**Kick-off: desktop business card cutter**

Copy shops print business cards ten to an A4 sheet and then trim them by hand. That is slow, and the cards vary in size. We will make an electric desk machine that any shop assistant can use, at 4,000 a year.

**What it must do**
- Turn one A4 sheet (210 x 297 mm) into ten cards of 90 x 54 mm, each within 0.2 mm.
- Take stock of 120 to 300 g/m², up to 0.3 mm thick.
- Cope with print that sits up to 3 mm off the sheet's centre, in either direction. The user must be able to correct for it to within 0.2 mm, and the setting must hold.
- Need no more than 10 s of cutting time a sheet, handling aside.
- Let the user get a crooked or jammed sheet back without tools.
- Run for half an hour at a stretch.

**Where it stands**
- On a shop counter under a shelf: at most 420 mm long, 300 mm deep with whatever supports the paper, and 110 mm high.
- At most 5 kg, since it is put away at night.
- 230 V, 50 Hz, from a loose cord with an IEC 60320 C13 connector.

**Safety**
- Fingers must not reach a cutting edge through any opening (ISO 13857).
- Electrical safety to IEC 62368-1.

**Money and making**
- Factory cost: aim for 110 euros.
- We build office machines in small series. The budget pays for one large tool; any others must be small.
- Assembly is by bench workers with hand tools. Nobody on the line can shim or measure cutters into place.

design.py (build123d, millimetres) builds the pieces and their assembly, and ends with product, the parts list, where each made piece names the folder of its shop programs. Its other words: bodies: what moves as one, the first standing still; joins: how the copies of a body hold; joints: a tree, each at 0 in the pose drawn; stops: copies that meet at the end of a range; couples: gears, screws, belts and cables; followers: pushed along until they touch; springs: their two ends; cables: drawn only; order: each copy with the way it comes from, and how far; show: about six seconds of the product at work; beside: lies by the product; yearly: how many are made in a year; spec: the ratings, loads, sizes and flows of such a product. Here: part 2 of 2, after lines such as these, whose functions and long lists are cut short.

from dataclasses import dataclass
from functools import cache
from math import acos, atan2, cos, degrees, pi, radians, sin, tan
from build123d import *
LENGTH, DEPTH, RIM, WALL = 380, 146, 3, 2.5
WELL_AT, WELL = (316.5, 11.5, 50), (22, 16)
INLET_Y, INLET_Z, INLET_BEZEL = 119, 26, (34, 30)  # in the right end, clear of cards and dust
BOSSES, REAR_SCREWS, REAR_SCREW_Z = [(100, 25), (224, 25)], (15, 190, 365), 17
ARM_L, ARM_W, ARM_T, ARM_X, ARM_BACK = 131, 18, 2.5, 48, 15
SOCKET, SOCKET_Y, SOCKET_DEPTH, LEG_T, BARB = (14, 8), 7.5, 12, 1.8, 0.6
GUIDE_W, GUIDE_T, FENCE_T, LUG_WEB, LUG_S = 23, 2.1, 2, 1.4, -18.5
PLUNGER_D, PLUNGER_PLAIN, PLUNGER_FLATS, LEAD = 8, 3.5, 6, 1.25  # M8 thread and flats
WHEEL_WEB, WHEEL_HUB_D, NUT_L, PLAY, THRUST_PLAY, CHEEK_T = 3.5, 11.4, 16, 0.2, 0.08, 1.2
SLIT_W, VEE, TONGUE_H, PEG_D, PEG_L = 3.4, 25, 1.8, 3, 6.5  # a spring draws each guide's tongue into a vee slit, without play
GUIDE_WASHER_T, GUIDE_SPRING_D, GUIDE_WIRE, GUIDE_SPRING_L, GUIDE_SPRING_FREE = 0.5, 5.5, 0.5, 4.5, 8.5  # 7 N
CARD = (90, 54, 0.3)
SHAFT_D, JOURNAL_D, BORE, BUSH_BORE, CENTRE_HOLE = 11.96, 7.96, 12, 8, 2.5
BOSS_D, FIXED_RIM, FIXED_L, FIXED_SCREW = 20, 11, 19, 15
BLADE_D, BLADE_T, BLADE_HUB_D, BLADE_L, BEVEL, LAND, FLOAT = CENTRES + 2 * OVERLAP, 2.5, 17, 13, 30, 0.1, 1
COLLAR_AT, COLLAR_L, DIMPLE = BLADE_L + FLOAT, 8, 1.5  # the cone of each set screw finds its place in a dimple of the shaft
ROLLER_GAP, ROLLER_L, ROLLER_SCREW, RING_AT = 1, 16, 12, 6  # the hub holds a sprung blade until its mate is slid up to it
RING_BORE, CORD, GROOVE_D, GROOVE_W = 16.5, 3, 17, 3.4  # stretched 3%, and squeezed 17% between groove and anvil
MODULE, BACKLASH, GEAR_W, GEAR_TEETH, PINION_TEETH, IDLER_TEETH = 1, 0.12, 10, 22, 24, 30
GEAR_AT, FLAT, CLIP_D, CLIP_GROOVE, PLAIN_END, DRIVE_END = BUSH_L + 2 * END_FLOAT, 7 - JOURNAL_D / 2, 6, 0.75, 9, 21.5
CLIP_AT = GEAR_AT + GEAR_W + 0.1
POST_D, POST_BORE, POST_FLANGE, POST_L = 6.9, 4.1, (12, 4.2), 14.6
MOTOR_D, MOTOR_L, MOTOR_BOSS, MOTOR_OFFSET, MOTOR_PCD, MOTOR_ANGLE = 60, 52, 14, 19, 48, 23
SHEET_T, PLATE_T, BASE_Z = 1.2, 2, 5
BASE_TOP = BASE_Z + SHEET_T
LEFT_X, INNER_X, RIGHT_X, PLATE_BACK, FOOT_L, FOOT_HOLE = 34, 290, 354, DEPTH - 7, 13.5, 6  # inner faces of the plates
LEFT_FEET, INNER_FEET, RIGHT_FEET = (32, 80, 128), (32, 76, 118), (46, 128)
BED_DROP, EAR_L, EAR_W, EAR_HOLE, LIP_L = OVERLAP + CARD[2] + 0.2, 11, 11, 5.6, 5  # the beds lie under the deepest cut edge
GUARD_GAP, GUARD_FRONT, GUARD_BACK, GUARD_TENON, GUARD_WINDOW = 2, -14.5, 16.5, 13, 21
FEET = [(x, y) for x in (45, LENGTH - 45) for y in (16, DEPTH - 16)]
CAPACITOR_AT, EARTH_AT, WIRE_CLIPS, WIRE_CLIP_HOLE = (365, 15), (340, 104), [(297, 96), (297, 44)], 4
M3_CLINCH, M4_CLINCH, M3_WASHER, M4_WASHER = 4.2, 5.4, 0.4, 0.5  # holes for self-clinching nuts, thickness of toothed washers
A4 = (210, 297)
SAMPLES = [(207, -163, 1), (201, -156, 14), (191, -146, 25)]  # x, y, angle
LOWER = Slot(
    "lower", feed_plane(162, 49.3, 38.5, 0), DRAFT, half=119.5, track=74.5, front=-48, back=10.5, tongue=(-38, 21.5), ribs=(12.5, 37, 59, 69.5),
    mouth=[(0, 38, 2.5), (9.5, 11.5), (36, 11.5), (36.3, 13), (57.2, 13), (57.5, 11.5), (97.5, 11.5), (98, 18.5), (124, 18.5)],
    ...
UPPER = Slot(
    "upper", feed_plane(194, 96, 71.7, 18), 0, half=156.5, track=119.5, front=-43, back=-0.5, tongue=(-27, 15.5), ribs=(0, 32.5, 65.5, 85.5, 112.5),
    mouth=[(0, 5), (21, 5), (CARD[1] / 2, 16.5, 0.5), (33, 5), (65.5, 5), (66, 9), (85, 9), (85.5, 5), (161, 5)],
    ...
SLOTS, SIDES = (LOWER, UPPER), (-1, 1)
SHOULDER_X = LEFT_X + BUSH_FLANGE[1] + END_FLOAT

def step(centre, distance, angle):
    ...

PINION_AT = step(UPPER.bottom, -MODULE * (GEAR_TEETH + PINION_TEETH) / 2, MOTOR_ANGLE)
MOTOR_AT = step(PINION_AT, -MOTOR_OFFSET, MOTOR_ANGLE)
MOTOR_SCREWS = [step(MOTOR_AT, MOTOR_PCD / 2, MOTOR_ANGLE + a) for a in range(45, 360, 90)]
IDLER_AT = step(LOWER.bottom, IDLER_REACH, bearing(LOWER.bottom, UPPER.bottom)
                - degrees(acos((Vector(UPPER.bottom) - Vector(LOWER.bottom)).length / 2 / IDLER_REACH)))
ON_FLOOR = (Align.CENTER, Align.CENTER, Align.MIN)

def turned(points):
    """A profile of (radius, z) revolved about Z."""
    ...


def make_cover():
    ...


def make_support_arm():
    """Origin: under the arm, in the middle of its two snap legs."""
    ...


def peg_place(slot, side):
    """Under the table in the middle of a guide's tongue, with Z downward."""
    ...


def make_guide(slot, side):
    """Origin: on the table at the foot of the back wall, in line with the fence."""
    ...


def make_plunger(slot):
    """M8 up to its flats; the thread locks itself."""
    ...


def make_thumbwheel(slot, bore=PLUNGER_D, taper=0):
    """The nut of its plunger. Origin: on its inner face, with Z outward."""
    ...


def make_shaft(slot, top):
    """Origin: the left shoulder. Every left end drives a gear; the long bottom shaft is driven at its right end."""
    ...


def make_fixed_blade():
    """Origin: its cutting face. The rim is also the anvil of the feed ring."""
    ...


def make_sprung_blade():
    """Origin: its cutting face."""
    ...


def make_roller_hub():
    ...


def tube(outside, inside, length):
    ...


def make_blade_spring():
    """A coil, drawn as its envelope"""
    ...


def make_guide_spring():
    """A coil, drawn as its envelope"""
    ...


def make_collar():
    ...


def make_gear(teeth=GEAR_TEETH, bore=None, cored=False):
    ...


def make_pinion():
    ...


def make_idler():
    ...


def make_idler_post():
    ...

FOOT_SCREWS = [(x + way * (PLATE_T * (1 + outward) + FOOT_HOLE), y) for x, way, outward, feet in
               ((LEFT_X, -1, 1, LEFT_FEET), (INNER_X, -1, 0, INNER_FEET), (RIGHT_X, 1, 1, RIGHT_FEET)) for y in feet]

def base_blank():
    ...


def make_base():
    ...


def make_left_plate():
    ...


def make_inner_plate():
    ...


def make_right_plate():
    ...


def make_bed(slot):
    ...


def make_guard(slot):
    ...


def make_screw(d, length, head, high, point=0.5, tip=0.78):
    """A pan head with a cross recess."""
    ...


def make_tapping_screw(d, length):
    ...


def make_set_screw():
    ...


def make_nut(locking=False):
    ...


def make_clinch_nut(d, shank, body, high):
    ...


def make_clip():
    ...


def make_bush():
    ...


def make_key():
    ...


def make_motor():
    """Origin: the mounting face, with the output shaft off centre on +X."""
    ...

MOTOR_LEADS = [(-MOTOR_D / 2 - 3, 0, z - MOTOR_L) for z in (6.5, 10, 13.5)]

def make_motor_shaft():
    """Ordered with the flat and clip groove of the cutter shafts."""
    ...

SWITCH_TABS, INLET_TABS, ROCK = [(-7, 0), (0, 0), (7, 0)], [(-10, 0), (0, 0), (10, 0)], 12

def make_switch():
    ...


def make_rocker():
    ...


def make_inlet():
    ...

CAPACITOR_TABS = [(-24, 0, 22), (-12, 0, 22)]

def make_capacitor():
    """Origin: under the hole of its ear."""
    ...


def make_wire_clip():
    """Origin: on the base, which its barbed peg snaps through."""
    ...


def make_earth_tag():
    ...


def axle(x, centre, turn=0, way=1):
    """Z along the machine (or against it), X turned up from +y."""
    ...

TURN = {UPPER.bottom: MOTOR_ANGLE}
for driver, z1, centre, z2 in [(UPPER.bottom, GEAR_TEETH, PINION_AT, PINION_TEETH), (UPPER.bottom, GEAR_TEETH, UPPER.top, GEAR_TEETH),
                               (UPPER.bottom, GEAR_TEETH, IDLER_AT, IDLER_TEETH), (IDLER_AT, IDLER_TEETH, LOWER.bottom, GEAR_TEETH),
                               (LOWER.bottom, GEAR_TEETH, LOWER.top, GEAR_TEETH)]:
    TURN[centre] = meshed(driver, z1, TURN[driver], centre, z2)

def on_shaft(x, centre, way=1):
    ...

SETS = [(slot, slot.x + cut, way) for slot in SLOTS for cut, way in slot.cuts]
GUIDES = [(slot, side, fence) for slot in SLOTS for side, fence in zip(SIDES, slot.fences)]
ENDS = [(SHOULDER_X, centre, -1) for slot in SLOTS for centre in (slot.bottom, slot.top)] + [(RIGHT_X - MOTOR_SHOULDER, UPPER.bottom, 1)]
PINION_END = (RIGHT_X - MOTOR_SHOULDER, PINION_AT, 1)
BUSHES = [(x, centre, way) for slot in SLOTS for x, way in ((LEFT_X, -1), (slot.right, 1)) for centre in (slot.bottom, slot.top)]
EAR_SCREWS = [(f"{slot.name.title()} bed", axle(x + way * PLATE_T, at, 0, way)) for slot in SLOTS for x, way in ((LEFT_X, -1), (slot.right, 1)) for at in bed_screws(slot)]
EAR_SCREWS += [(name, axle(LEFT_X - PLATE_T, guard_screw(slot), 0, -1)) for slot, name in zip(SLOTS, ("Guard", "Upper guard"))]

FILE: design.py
REAR, END = (Plane(Pos(Z=BASE_Z) * flange.plane(SHEET_T).location) for flange in base_blank().flanges[1:])
INLET = Plane(END.from_local_coords((INLET_Z - BASE_Z - 2 * SHEET_T, 0)), (0, -1, 0), -END.z_dir).location
MOTOR = axle(RIGHT_X, MOTOR_AT, MOTOR_ANGLE)
SET_SCREW = Pos(X=SHAFT_D / 2 - DIMPLE + 5.5) * Rot(Y=90)

FROM_BELOW, BEHIND = Pos(Z=BASE_Z) * Rot(X=180), Pos(Z=-PLATE_T - SHEET_T) * Rot(X=180)
REAR_NUTS = [REAR.location * Pos(x, y, SHEET_T) for _, x, y, _ in base_blank().drilled]
REAR_GRIP = (Vector(0, DEPTH, RIM) - REAR_NUTS[0].position).dot(-REAR.z_dir)
FRAME_SEATS, MOTOR_SEATS = [Pos(*at) * FROM_BELOW for at in FOOT_SCREWS], [axle(RIGHT_X + PLATE_T, at) for at in MOTOR_SCREWS]
EARTH_STUD, TAG_Z = Pos(*EARTH_AT, BASE_TOP), M4_WASHER + 3.2


def guide_place(slot, side, fence):
    return slot.table.location * Pos(X=side * fence)


PEGS = [guide_place(slot, side, fence) * peg_place(slot, side) for slot, side, fence in GUIDES]
PEG_CLIP = GUIDE_WASHER_T + GUIDE_SPRING_L


def adjuster(slot, side, w):
    """On the axis of plunger and wheel, w from the slot's middle."""
    return Plane((slot.x + side * w, *slot.adjuster), slot.table.y_dir, (side, 0, 0)).location


if __name__ == "__main__":
    arm, gear, clip, bush = make_support_arm(), make_gear(), make_clip(), make_bush()
    fixed, sprung, hub, spring, collar, key = make_fixed_blade(), make_sprung_blade(), make_roller_hub(), make_blade_spring(), make_collar(), make_key()
    ring, foot = Torus((RING_BORE + CORD) / 2, CORD / 2), turned([(0, -5), (6.7, -5), (8, 0), (0, 0)])
    grub, nut, card = make_set_screw(), make_nut(), Box(*CARD, align=ON_FLOOR)
    m4, lock_nut, lock_washer = {length: make_screw(4, length, 8, 3.1) for length in (6, 8, 10, 12, 25)}, make_nut(True), tube(8, 4.3, M4_WASHER)
    ear_screw, ear_washer, ear_nut = make_screw(3, 6, 5.6, 2.4), tube(6, 3.2, M3_WASHER), make_clinch_nut(3, M3_CLINCH, 6.3, 1.5)
    guide_screw, cover_screw = make_tapping_screw(2.9, 9.5), make_tapping_screw(3.5, 13)
    guide_washer, guide_spring, guide_clip = tube(7, 3.2, GUIDE_WASHER_T), make_guide_spring(), tube(9.5, PEG_D - 0.04, 0.3)
    clinch_nut, wire_clip = make_clinch_nut(4, M4_CLINCH, 7.9, 2), make_wire_clip()
    plungers, wheels = ({slot: make(slot) for slot in SLOTS} for make in (make_plunger, make_thumbwheel))
    post = axle(LEFT_X - PLATE_T, IDLER_AT, TURN[IDLER_AT], -1)
    assembly = Compound(children=[
        Location() * make_cover(),  # Cover-1
        Pos(Z=BASE_Z) * make_base(),  # Base-1
        Plane.YZ.offset(LEFT_X - PLATE_T).location * make_left_plate(),  # Left plate-1
        Plane.YZ.offset(INNER_X).location * make_inner_plate(),  # Inner plate-1
        Plane.YZ.offset(RIGHT_X).location * make_right_plate(),  # Right plate-1
        LOWER.nip.offset(-BED_DROP - SHEET_T).location * make_bed(LOWER),  # Lower bed-1
        UPPER.nip.offset(-BED_DROP - SHEET_T).location * make_bed(UPPER),  # Upper bed-1
        LOWER.nip.offset(GUARD_GAP).location * make_guard(LOWER),  # Guard-1
        UPPER.nip.offset(GUARD_GAP).location * make_guard(UPPER),  # Upper guard-1
        on_shaft(SHOULDER_X, LOWER.bottom) * make_shaft(LOWER, False),  # Short bottom shaft-1
        on_shaft(SHOULDER_X, LOWER.top) * make_shaft(LOWER, True),  # Short top shaft-1
        on_shaft(SHOULDER_X, UPPER.bottom) * make_shaft(UPPER, False),  # Long bottom shaft-1
        on_shaft(SHOULDER_X, UPPER.top) * make_shaft(UPPER, True),  # Long top shaft-1
        *[axle(x, centre, 0, way) * bush for x, centre, way in BUSHES],  # Bush
        *[on_shaft(x, s.bottom, -way) * fixed for s, x, way in SETS],  # Fixed blade
        *[on_shaft(x, s.bottom, -way) * Pos(Z=FIXED_SCREW) * SET_SCREW * grub for s, x, way in SETS],  # Blade screw
        *[on_shaft(x, s.top, way) * sprung for s, x, way in SETS],  # Sprung blade
        *[on_shaft(x, s.top, way) * Pos(Z=BLADE_L / 2) * key for s, x, way in SETS],  # Key
        *[on_shaft(x, s.top, way) * Pos(Z=BLADE_T) * spring for s, x, way in SETS],  # Blade spring
        *[on_shaft(x, s.top, way) * Pos(Z=COLLAR_AT) * collar for s, x, way in SETS],  # Collar
        *[on_shaft(x, s.top, way) * Pos(Z=COLLAR_AT + COLLAR_L / 2) * SET_SCREW * grub for s, x, way in SETS],  # Collar screw
        *[on_shaft(x, s.top, -way) * Pos(Z=ROLLER_GAP) * hub for s, x, way in SETS],  # Roller hub
        *[on_shaft(x, s.top, -way) * Pos(Z=ROLLER_GAP + RING_AT) * ring for s, x, way in SETS],  # Feed ring
        *[on_shaft(x, s.top, -way) * Pos(Z=ROLLER_GAP + ROLLER_SCREW) * SET_SCREW * grub for s, x, way in SETS],  # Roller screw
        *[on_shaft(*end) * Pos(Z=GEAR_AT) * gear for end in ENDS],  # Shaft gear
        *[on_shaft(*end) * Pos(Z=CLIP_AT) * clip for end in [*ENDS, PINION_END]],  # Clip
        MOTOR * make_motor(),  # Motor-1
        on_shaft(*PINION_END) * make_motor_shaft(),  # Motor shaft-1
        on_shaft(*PINION_END) * Pos(Z=GEAR_AT) * make_pinion(),  # Pinion-1
        *[at * lock_washer for at in MOTOR_SEATS],  # Motor washer
        *[at * Pos(Z=M4_WASHER) * m4[8] for at in MOTOR_SEATS],  # Motor screw
        post * make_idler_post(),  # Idler post-1
        post * Pos(Z=POST_FLANGE[1] + PLAY) * make_idler(),  # Idler-1
        post * Pos(Z=POST_L) * tube(9, 4.3, 0.8),  # Idler washer-1
        post * Pos(Z=POST_L + 0.8) * m4[25],  # Idler screw-1
        axle(LEFT_X, IDLER_AT) * lock_nut,  # Lock nut-1
        *[at * BEHIND * ear_nut for _, at in EAR_SCREWS],  # Ear nut
        *[at * ear_washer for _, at in EAR_SCREWS],  # Ear washer
        *[at * Pos(Z=M3_WASHER) * ear_screw for _, at in EAR_SCREWS],  # Ear screw
        *[at * BEHIND * clinch_nut for at in FRAME_SEATS],  # Frame nut
        *[at * lock_washer for at in FRAME_SEATS],  # Frame washer
        *[at * Pos(Z=M4_WASHER) * m4[6] for at in FRAME_SEATS],  # Frame screw
        guide_place(*GUIDES[0]) * make_guide(LOWER, -1),  # Lower left guide-1
        guide_place(*GUIDES[1]) * make_guide(LOWER, 1),  # Lower right guide-1
        guide_place(*GUIDES[2]) * make_guide(UPPER, -1),  # Upper left guide-1
        guide_place(*GUIDES[3]) * make_guide(UPPER, 1),  # Upper right guide-1
        *[adjuster(s, side, fence + s.seat) * plungers[s] for s, side, fence in GUIDES[:2]],  # Lower plunger
        *[adjuster(s, side, fence + s.seat) * plungers[s] for s, side, fence in GUIDES[2:]],  # Upper plunger
        *[adjuster(s, side, s.wheel) * wheels[s] for s, side, _ in GUIDES[:2]],  # Lower thumbwheel
        *[adjuster(s, side, s.wheel) * wheels[s] for s, side, _ in GUIDES[2:]],  # Upper thumbwheel
        *[adjuster(s, side, fence + s.seat - LUG_WEB) * Rot(X=180) * guide_screw for s, side, fence in GUIDES],  # Guide screw
        *[at * guide_washer for at in PEGS],  # Guide washer
        *[at * Pos(Z=GUIDE_WASHER_T) * guide_spring for at in PEGS],  # Guide spring
        *[at * Pos(Z=PEG_CLIP) * guide_clip for at in PEGS],  # Guide clip
        *[Pos(LOWER.x + side * ARM_X, SOCKET_Y, LOWER.table.origin.Z) * arm for side in SIDES],  # Support arm

        Pos(*WELL_AT) * make_switch(),  # Switch-1
        Pos(*WELL_AT) * make_rocker(),  # Rocker-1
        INLET * make_inlet(),  # Inlet-1
        Pos(*CAPACITOR_AT, BASE_TOP) * make_capacitor(),  # Capacitor-1
        Pos(*CAPACITOR_AT) * FROM_BELOW * m4[10],  # Capacitor screw-1
        Pos(*CAPACITOR_AT, BASE_TOP + 2.5) * lock_nut,  # Lock nut-2
        Pos(*EARTH_AT) * FROM_BELOW * m4[12],  # Stud screw-1
        *[EARTH_STUD * Pos(Z=z) * lock_washer for z in (0, TAG_Z + 0.8)],  # Lock washer
        *[EARTH_STUD * Pos(Z=z + M4_WASHER) * nut for z in (0, TAG_Z + 0.8)],  # Nut
        EARTH_STUD * Pos(Z=TAG_Z) * make_earth_tag(),  # Earth tag-1
        *[Pos(*at, BASE_TOP) * wire_clip for at in WIRE_CLIPS],  # Wire clip
        *[Pos(*at) * FROM_BELOW * cover_screw for at in BOSSES],  # Cover screw
        *[at * clinch_nut for at in REAR_NUTS],  # Rear nut
        *[at * Pos(Z=-REAR_GRIP) * Rot(X=180) * m4[6] for at in REAR_NUTS],  # Rear screw
        *[Pos(*at, BASE_Z) * foot for at in FEET],  # Foot
        *[Location((x, y, k * CARD[2]), angle) * card for k, (x, y, angle) in enumerate(SAMPLES)],  # Card
    ])


# ---------------------------------------------------------------- product

def made(name, material, finish):
    return {name: {"folder": name.lower().replace(" ", "_"), "material": material, "finish": finish}}


def copies(name, *numbers):
    return [f"{name}-{n}" for n in numbers]


def put(names, way, travel=30):
    return {"put": [names] if isinstance(names, str) else names, "from": list(way), "travel": travel}


WHITE, YELLOW_ZINC, ABS = "#f1f1f6 plastic", "#e4d585 zinc", "ABS V0"
X, UP, DOWN, BACK = Vector(1, 0, 0), Vector(0, 0, 1), Vector(0, 0, -1), Vector(0, 1, 0)
SHAFTS = {"short bottom": LOWER.bottom, "short top": LOWER.top, "long bottom": UPPER.bottom, "long top": UPPER.top}
NUMBERS = {slot: [n for n, (s, _, _) in enumerate(SETS, 1) if s is slot] for slot in SLOTS}
LENGTH_OF = {LOWER: "short", UPPER: "long"}
MOTOR_NAME = "reversible geared synchronous motor 230 V 18 W input, 50 rpm, 0.8 N m, thermally protected"
SWITCH_NAME = "rocker switch I-O-II 21 x 15, 250 V 6 A"

pieces = {**made("Cover", ABS, WHITE), **made("Support arm", "ABS", WHITE)}
for name in ("Lower left guide", "Lower right guide", "Upper left guide", "Upper right guide", "Lower thumbwheel", "Upper thumbwheel"):
    pieces |= made(name, "ABS", WHITE)
for name in ("Lower plunger", "Upper plunger", "Pinion", "Idler"):
    pieces |= made(name, "acetal (POM)", WHITE)
for name in ("Left plate", "Inner plate", "Right plate", "Lower bed", "Upper bed", "Guard", "Upper guard"):
    pieces |= made(name, "steel DC01", YELLOW_ZINC)
for name in SHAFTS:
    pieces |= made(f"{name.capitalize()} shaft", "steel C45", "steel")
for name, material, finish in [("Base", "galvanised steel DX51D", "zinc steel"), ("Fixed blade", "tool steel O1", "steel"), ("Sprung blade", "tool steel O1", "steel"),
                               ("Roller hub", "aluminium 6061-T6", "aluminium"), ("Collar", "aluminium 6061-T6", "aluminium"),
                               ("Blade spring", "spring steel", "blackened steel"), ("Guide spring", "spring steel", "blackened steel"),
                               ("Shaft gear", "sintered steel", "steel"), ("Idler post", "free-cutting steel 11SMnPb30", "steel")]:
    pieces |= made(name, material, finish)
for slot in SLOTS:
    pieces[f"{slot.name.title()} plunger"]["threads"] = [{"male": True, "d": 8, "pitch": LEAD, "from": [0, 0, PLUNGER_PLAIN], "to": [0, 0, slot.plunger_l]}]
    pieces[f"{slot.name.title()} thumbwheel"]["threads"] = [{"male": False, "d": 8, "pitch": LEAD, "from": [0, 0, -slot.hub_l], "to": [0, 0, NUT_L - slot.hub_l]}]
pieces |= {name: {"bought": what} for name, what in {
    "Clip": "DIN6799 6", "Motor screw": "ISO7045 M4x8", "Frame screw": "ISO7045 M4x6", "Frame nut": "CLINCH M4", "Rear screw": "ISO7045 M4x6", "Rear nut": "CLINCH M4",
    "Ear screw": "ISO7045 M3x6", "Ear nut": "CLINCH M3", "Idler screw": "ISO7045 M4x25", "Idler washer": "ISO7089 M4", "Lock nut": "ISO10511 M4",
    "Capacitor screw": "ISO7045 M4x10", "Stud screw": "ISO7045 M4x12", "Nut": "ISO4032 M4",
    "Guide screw": "TAPPING 2.9x9.5", "Guide washer": "NYLON M3", "Cover screw": "TAPPING 3.5x13", "Foot": "FOOT 16x5"}.items()}
pieces |= {name: {"bought": f"toothed lock washer DIN 6797 A {size}", "material": "spring steel", "finish": "zinc steel"}
           for name, size in (("Lock washer", "M4"), ("Frame washer", "M4"), ("Motor washer", "M4"), ("Ear washer", "M3"))}
pieces |= {name: {"bought": "cone-point set screw ISO 4027 M4 x 5 with locking patch", "material": "steel", "finish": "blackened steel",
                  "threads": [{"male": True, "d": 4, "pitch": 0.7, "from": [0, 0, 0], "to": [0, 0, -3.5]}]} for name in ("Blade screw", "Roller screw", "Collar screw")}
pieces |= {
    "Guide clip": {"bought": "push-on clip for a 3 mm stud", "material": "spring steel", "finish": "blackened steel"},
    "Feed ring": {"bought": "ORING 16.5x3", "material": "silicone", "finish": "#b3171c rubber"},
    "Bush": {"bought": "oiled flanged bush ISO 2795 8 x 12 x 8", "material": "sintered bronze", "finish": "bronze"},
    "Key": {"bought": "parallel key DIN 6885 A 2 x 2 x 10", "material": "steel C45", "finish": "steel"},
    "Motor": {"bought": MOTOR_NAME, "material": "steel", "finish": "zinc steel", "grams": 520,
              "threads": [{"male": False, "d": 4, "pitch": 0.7, "from": [*at, 0], "to": [*at, -8]} for at in (step((0, 0), MOTOR_PCD / 2, a) for a in range(45, 360, 90))]},
    "Motor shaft": {"bought": MOTOR_NAME, "material": "steel", "finish": "steel"},
    "Switch": {"bought": SWITCH_NAME, "material": "PA6", "finish": "black plastic", "grams": 4},
    "Rocker": {"bought": SWITCH_NAME, "material": "PA6", "finish": "black plastic", "grams": 1},
    "Inlet": {"bought": "mains inlet IEC 60320 C14 with fuse 5 x 20 T 0.5 A 250 V, snap-in", "material": "PA6", "finish": "black plastic", "grams": 16},
    "Capacitor": {"bought": "motor run capacitor 0.68 uF 450 V", "material": "PP", "finish": "black plastic", "grams": 12},
    "Earth tag": {"bought": "crimp ring terminal M4", "material": "copper", "finish": "tin"},
    "Wire clip": {"bought": "push-in wire saddle for a 4 mm hole", "material": "PA6", "finish": "white plastic"},
    "Card": {"bought": "business card 90 x 54", "material": "card", "finish": "#dfe2e2 paint", "prop": True}}  # bare card that the machine has cut

bodies = {"frame": ["Cover-1"], "motor": ["Motor shaft-1", "Pinion-1", "Clip-6"], "idler": ["Idler-1"], "rocker": ["Rocker-1"]}
joints = [{"name": "motor", "type": "hinge", "on": "frame", "moves": "motor", "at": [RIGHT_X, *PINION_AT], "axis": X},
          {"name": "idler", "type": "hinge", "on": "frame", "moves": "idler", "at": [LEFT_X - 10, *IDLER_AT], "axis": X},
          {"name": "rocker", "type": "hinge", "on": "frame", "moves": "rocker", "at": WELL_AT, "axis": BACK, "range": [-ROCK, ROCK], "holds_by": ["Rocker-1", "Switch-1"]}]
stops, springs = [{"joint": "rocker", "at": way * ROCK, "between": ["Rocker-1", "Switch-1"]} for way in SIDES], []
couples = [{"follows": "long bottom", "drive": "motor", "ratio": -PINION_TEETH / GEAR_TEETH, "between": ["Shaft gear-5", "Pinion-1"]},
           {"follows": "long top", "drive": "long bottom", "ratio": -1, "between": ["Shaft gear-4", "Shaft gear-3"]},
           {"follows": "idler", "drive": "long bottom", "ratio": -GEAR_TEETH / IDLER_TEETH, "between": ["Idler-1", "Shaft gear-3"]},
           {"follows": "short bottom", "drive": "idler", "ratio": -IDLER_TEETH / GEAR_TEETH, "between": ["Shaft gear-1", "Idler-1"]},
           {"follows": "short top", "drive": "short bottom", "ratio": -1, "between": ["Shaft gear-2", "Shaft gear-1"]}]
for n, (name, centre) in enumerate(SHAFTS.items(), 1):
    slot, top, ends = SLOTS["long" in name], "top" in name, [n, 5] if name == "long bottom" else [n]
    riders = ("Key", "Blade spring", "Collar", "Collar screw", "Roller hub", "Feed ring", "Roller screw") if top else ("Fixed blade", "Blade screw")
    bodies[name] = [f"{name.capitalize()} shaft-1", *copies("Shaft gear", *ends), *copies("Clip", *ends), *[c for r in riders for c in copies(r, *NUMBERS[slot])]]
    joints.append({"name": name, "type": "hinge", "on": "frame", "moves": name, "at": [slot.x, *centre], "axis": X})
for n, (slot, x, way) in enumerate(SETS, 1):
    name, shaft, blade = f"blade {n}", f"{LENGTH_OF[slot]} top", f"Sprung blade-{n}"
    bodies[name] = [blade]
    joints.append({"name": name, "type": "slide", "on": shaft, "moves": name, "at": [x, *slot.top], "axis": X * way, "range": [0, FLOAT]})
    stops += [{"joint": name, "at": 0, "between": [blade, f"Fixed blade-{n}"]}, {"joint": name, "at": FLOAT, "between": [blade, f"Collar-{n}"]}]
    springs.append({"copy": f"Blade spring-{n}", "from": [name, [x + way * BLADE_T, *slot.top]], "to": [shaft, [x + way * COLLAR_AT, *slot.top]]})
cover_steps, joins, followers = [{"put": ["Cover-1"]}, put(["Switch-1", "Rocker-1"], UP, 70)], [], []
for n, (slot, side, fence) in enumerate(GUIDES, 1):
    name, kind, out = f"{slot.name} {'left' if side < 0 else 'right'}", slot.name.title(), X * side
    guide, plunger, wheel = f"{name.capitalize()} guide-1", f"{kind} plunger-{1 + (side > 0)}", f"{kind} thumbwheel-{1 + (side > 0)}"
    (washer, coil, retainer), peg = (f"Guide {part}-{n}" for part in ("washer", "spring", "clip")), PEGS[n - 1]
    at, travel = [slot.x + side * slot.wheel, *slot.adjuster], [slot.narrowest - fence, slot.widest - fence]
    bodies |= {f"{name} guide": [guide, plunger, f"Guide screw-{n}", coil, retainer], f"{name} wheel": [wheel], f"{name} washer": [washer]}
    joints += [{"name": f"{name} wheel", "type": "hinge", "on": "frame", "moves": f"{name} wheel", "at": at, "axis": out, "range": [-t * 360 / LEAD for t in travel[::-1]]},
               {"name": f"{name} guide", "type": "slide", "on": "frame", "moves": f"{name} guide", "at": at, "axis": out, "range": travel},
               {"name": f"{name} washer", "type": "slide", "on": f"{name} guide", "moves": f"{name} washer", "at": peg.position, "axis": -slot.table.z_dir, "range": [0, PLAY]}]
    followers.append({"joint": f"{name} washer", "between": [washer, "Cover-1"], "toward": -1})
    springs.append({"copy": coil, "from": [f"{name} washer", (peg * Pos(Z=GUIDE_WASHER_T)).position], "to": [f"{name} guide", (peg * Pos(Z=PEG_CLIP)).position]})
    joins.append([retainer, guide, "clamp"])
    couples.append({"follows": f"{name} guide", "drive": f"{name} wheel", "ratio": -LEAD / 360, "between": [plunger, wheel]})
    stops += [{"joint": f"{name} guide", "at": t, "between": [guide, "Cover-1"]} for t in travel]
    cover_steps += [put(wheel, DOWN, 110), {"put": [plunger], "path": [out * -50, UP * 70]},
                    {"put": [guide], "path": [out * -2.6, *([UP * 9.5, BACK * -110] if slot is LOWER else [slot.table.z_dir * 60])]}, {"put": [f"Guide screw-{n}"], "path": [out * -20, UP * 70]},
                    *[{"put": [part], "path": [slot.table.z_dir * -8, DOWN * 90]} for part in (washer, coil, retainer)]]


def numbered(name, places):
    return [(f"{name}-{n}", at) for n, at in enumerate(places, 1)]


CLINCHED = [*[(nut, sheet, at * BEHIND) for nut, (sheet, at) in numbered("Ear nut", EAR_SCREWS)], *[(nut, "Base", at) for nut, at in numbered("Rear nut", REAR_NUTS)],
            *[(nut, f"{plate} plate", at * BEHIND) for (nut, at), plate in
              zip(numbered("Frame nut", FRAME_SEATS), ["Left"] * len(LEFT_FEET) + ["Inner"] * len(INNER_FEET) + ["Right"] * len(RIGHT_FEET))]]


def with_nuts(sheet):
    return [{"put": [f"{sheet}-1"]}, *[put(nut, Plane(at).z_dir, 8) for nut, owner, at in CLINCHED if owner == sheet]]


def ear_steps(x, way):
    numbers = [n for n, (_, at) in enumerate(EAR_SCREWS, 1) if abs(at.position.X - x) < 2 * PLATE_T]
    return [put(copies(name, *numbers), way) for name in ("Ear washer", "Ear screw")]


def cutter_steps(slot, guard):
    """Both shafts are loaded from the middle outward, and closed over bed and guard."""
    # A feed ring is stretched over its hub. The fixed blades stand 1.5 back until the frame is closed, and are then slid up and locked from below
    size, bottom, top = LENGTH_OF[slot].title(), [], []
    for n in sorted(NUMBERS[slot], key=lambda n: SETS[n - 1][1] * SETS[n - 1][2]):
        end = X * SETS[n - 1][2]
        low, high = ((0, *step((0, 0), 1, TURN[centre])) for centre in (slot.bottom, slot.top))
        bottom += [put(f"Fixed blade-{n}", end, 200), put(f"Blade screw-{n}", low)]
        top += [put(f"Roller hub-{n}", end, 200), put(f"Roller screw-{n}", high), {"put": [f"Feed ring-{n}"], "in_place": "opened"}, put(f"Key-{n}", high),
                put(f"Sprung blade-{n}", end, 200), put(f"Blade spring-{n}", end, 200), put(f"Collar-{n}", end, 200), put(f"Collar screw-{n}", high)]
    return [{"group": f"{slot.name} bed", "steps": with_nuts(f"{slot.name.title()} bed")}, {"group": f"{slot.name} guard", "steps": with_nuts(guard)},
            {"group": f"{size} top", "steps": [{"put": [f"{size} top shaft-1"]}, *top]},
            {"group": size, "steps": [{"put": [f"{size} bottom shaft-1"]}, *bottom, *[put(name, slot.nip.z_dir, 50) for name in (f"@{slot.name} bed", f"@{slot.name} guard", f"@{size} top")]]}]


def wire(colour, *points):
    return {"d": 2, "finish": f"{colour} plastic", "through": [["frame", list(at), list(way)] for at, way in points]}


NEUTRAL, EARTH, LIVE = ((INLET * Pos(*at, -24)).position for at in INLET_TABS)  # IEC 60320 C14: seen from outside with earth up, live is on the left
FORWARD, COMMON, REVERSE = (Vector(WELL_AT) + Vector(*at, -18) for at in SWITCH_TABS)
CAP_1, CAP_2 = (Vector(*CAPACITOR_AT, BASE_TOP + 6) + Vector(at) for at in CAPACITOR_TABS)
STAR, WINDING_1, WINDING_2 = ((MOTOR * Pos(at)).position for at in MOTOR_LEADS)
INTO_MOTOR = Plane(MOTOR).x_dir
OUTER_RUN, INNER_RUN = ([((x + side * 1.3, y, BASE_TOP + 3.5), -BACK) for x, y in WIRE_CLIPS] for side in SIDES)
# The three wires to the switch lie in loops, so that the cover lifts clear of the frame before they are unplugged; the motor's three are its own leads.
# Each tab takes an insulated 4.8 receptacle, the earth wire is green and yellow, and the supply is a loose IEC cord
cables = [wire("brown", (LIVE, -X), ((325, 112, 21), -X), ((303, 108, 12), -X - BACK), *INNER_RUN, ((312, 30, 9), X), ((358, 29, 9), X), ((367, 29, 17), UP),
               ((358, 29, 25), -X), ((340, 25, 12), -X), ((320, 15, 12), -X), (COMMON, UP)),
          wire("blue", (NEUTRAL, -X), ((335, 128, 20), -X), ((300, 116, 11), -X - BACK), *OUTER_RUN, ((299, 34, 16), X + UP), (STAR, INTO_MOTOR)),
          wire("green", (EARTH, -X), ((326, 118, 18), -X), ((317, 110, 12), -BACK), (EARTH_STUD.position + Vector(-14, 0, TAG_Z + 0.4), X)),
          wire("red", (FORWARD, DOWN), ((316, 20, 18), X), ((338, 24, 30), X), ((362, 26, 32), X), ((369, 25, 40), UP), ((360, 22, 48), -X), ((346, 18, 47), -X), (CAP_1, DOWN)),
          wire("yellow", (REVERSE, DOWN), ((331, 6.5, 19), X), ((360, 6.5, 19), X), ((369, 8, 30), UP), ((362, 12, 45), -X), (CAP_2, DOWN)),
          wire("red", (CAP_1, UP), ((333, 28, 42), -X), ((318, 29, 26), DOWN), (WINDING_1, INTO_MOTOR)),
          wire("yellow", (CAP_2, UP), ((346, 30, 40), DOWN), ((328, 31, 21), -X), (WINDING_2, INTO_MOTOR))]

product = {
    "name": "Electric business card slitter", "yearly": 4000, "pieces": pieces, "bodies": bodies, "joints": joints,
    "stops": stops, "couples": couples, "followers": followers, "springs": springs, "cables": cables, "beside": copies("Card", 1, 2, 3),
    "joins": [*joins, *[[f"Bush-{n}", f"{plate} plate-1", "press"] for n, plate in enumerate(["Left"] * 2 + ["Inner"] * 2 + ["Left"] * 2 + ["Right"] * 2, 1)],
              *[[nut, f"{sheet}-1", "press"] for nut, sheet, _ in CLINCHED],  # clinched: the sheet flows into the nut's undercut
              *[[name, "Base-1", "glue"] for name in copies("Foot", 1, 2, 3, 4)], *[[name, "Base-1", "snap"] for name in ("Inlet-1", "Wire clip-1", "Wire clip-2")],
              *[[name, "Cover-1", "snap"] for name in ("Switch-1", "Support arm-1", "Support arm-2")]],
    "order": [
        *cutter_steps(UPPER, "Upper guard"), *cutter_steps(LOWER, "Guard"),
        {"group": "inner", "steps": [*with_nuts("Inner plate"), put(copies("Bush", 3, 4), -X)]},
        {"group": "right", "steps": [*with_nuts("Right plate"), put(copies("Bush", 7, 8), -X), put(["Motor-1", "Motor shaft-1"], -X),
                                     *[put(copies(name, 1, 2, 3, 4), X) for name in ("Motor washer", "Motor screw")]]},
        {"group": "cutter", "steps": [
            *with_nuts("Left plate"), put(copies("Bush", 1, 2, 5, 6), X), put("@Short", X, 50), put("@inner", X, 40), *ear_steps(INNER_X, X),
            put("@Long", X, 300), put("@right", X, 90), *ear_steps(RIGHT_X, X), *ear_steps(LEFT_X, -X),
            *[put(f"{name}-1", -X) for name in ("Idler post", "Idler", "Idler washer", "Idler screw")], put("Lock nut-1", X, 10),
            *[put(f"Shaft gear-{n}", X * way) for n, (_, _, way) in enumerate(ENDS, 1)], put("Pinion-1", X),
            *[put(f"Clip-{n}", (0, *step((0, 0), -1, TURN[centre]))) for n, (_, centre, _) in enumerate([*ENDS, PINION_END], 1)]]},
        {"group": "cover", "steps": cover_steps},
        *with_nuts("Base"), put(copies("Wire clip", 1, 2), UP), put("Capacitor-1", UP, 50), put(["Capacitor screw-1", "Stud screw-1"], DOWN),
        *[put(name, UP) for name in ("Lock nut-2", "Lock washer-1", "Nut-1", "Earth tag-1", "Lock washer-2", "Nut-2")],
        put("@cutter", UP, 60), *[put(copies(name, *range(1, len(FRAME_SEATS) + 1)), DOWN) for name in ("Frame washer", "Frame screw")], put("Inlet-1", -END.z_dir, 40),
        # Teeth and guide slits are greased, and the switch is plugged on while the cover lies open
        put("@cover", UP, 100), put(copies("Cover screw", 1, 2), DOWN), put(copies("Rear screw", 1, 2, 3), -REAR.z_dir),
        put(copies("Foot", 1, 2, 3, 4), DOWN), put(copies("Support arm", 1, 2), UP, 80), *[put(name, UP) for name in copies("Card", 1, 2, 3)]],
    "show": [{"move": {f"{slot.name} {hand} wheel": (fence - sheet / 2) * 360 / LEAD
                       for slot, sheet in zip(SLOTS, A4) for hand, fence in zip(("left", "right"), slot.fences)}, "seconds": 2},
             {"move": {"rocker": -ROCK}, "seconds": 0.3}, {"move": {"motor": 900}, "seconds": 3, "steady": True},
             {"move": {"rocker": ROCK}, "seconds": 0.4}, {"move": {"motor": 720}, "seconds": 0.6, "steady": True}, {"move": {"rocker": 0}, "seconds": 0.3}],
    "spec": {"volts": 230, "watts": 18, "grams": 4400, "loads": [{"joint": "motor", "newton_metres": 0.8}],
             "work": [{"drive": f"{slot.name} left wheel", "by": "finger", "out": f"{slot.name} left guide", "travel": slot.widest - slot.narrowest, "newtons": 5} for slot in SLOTS]},
}
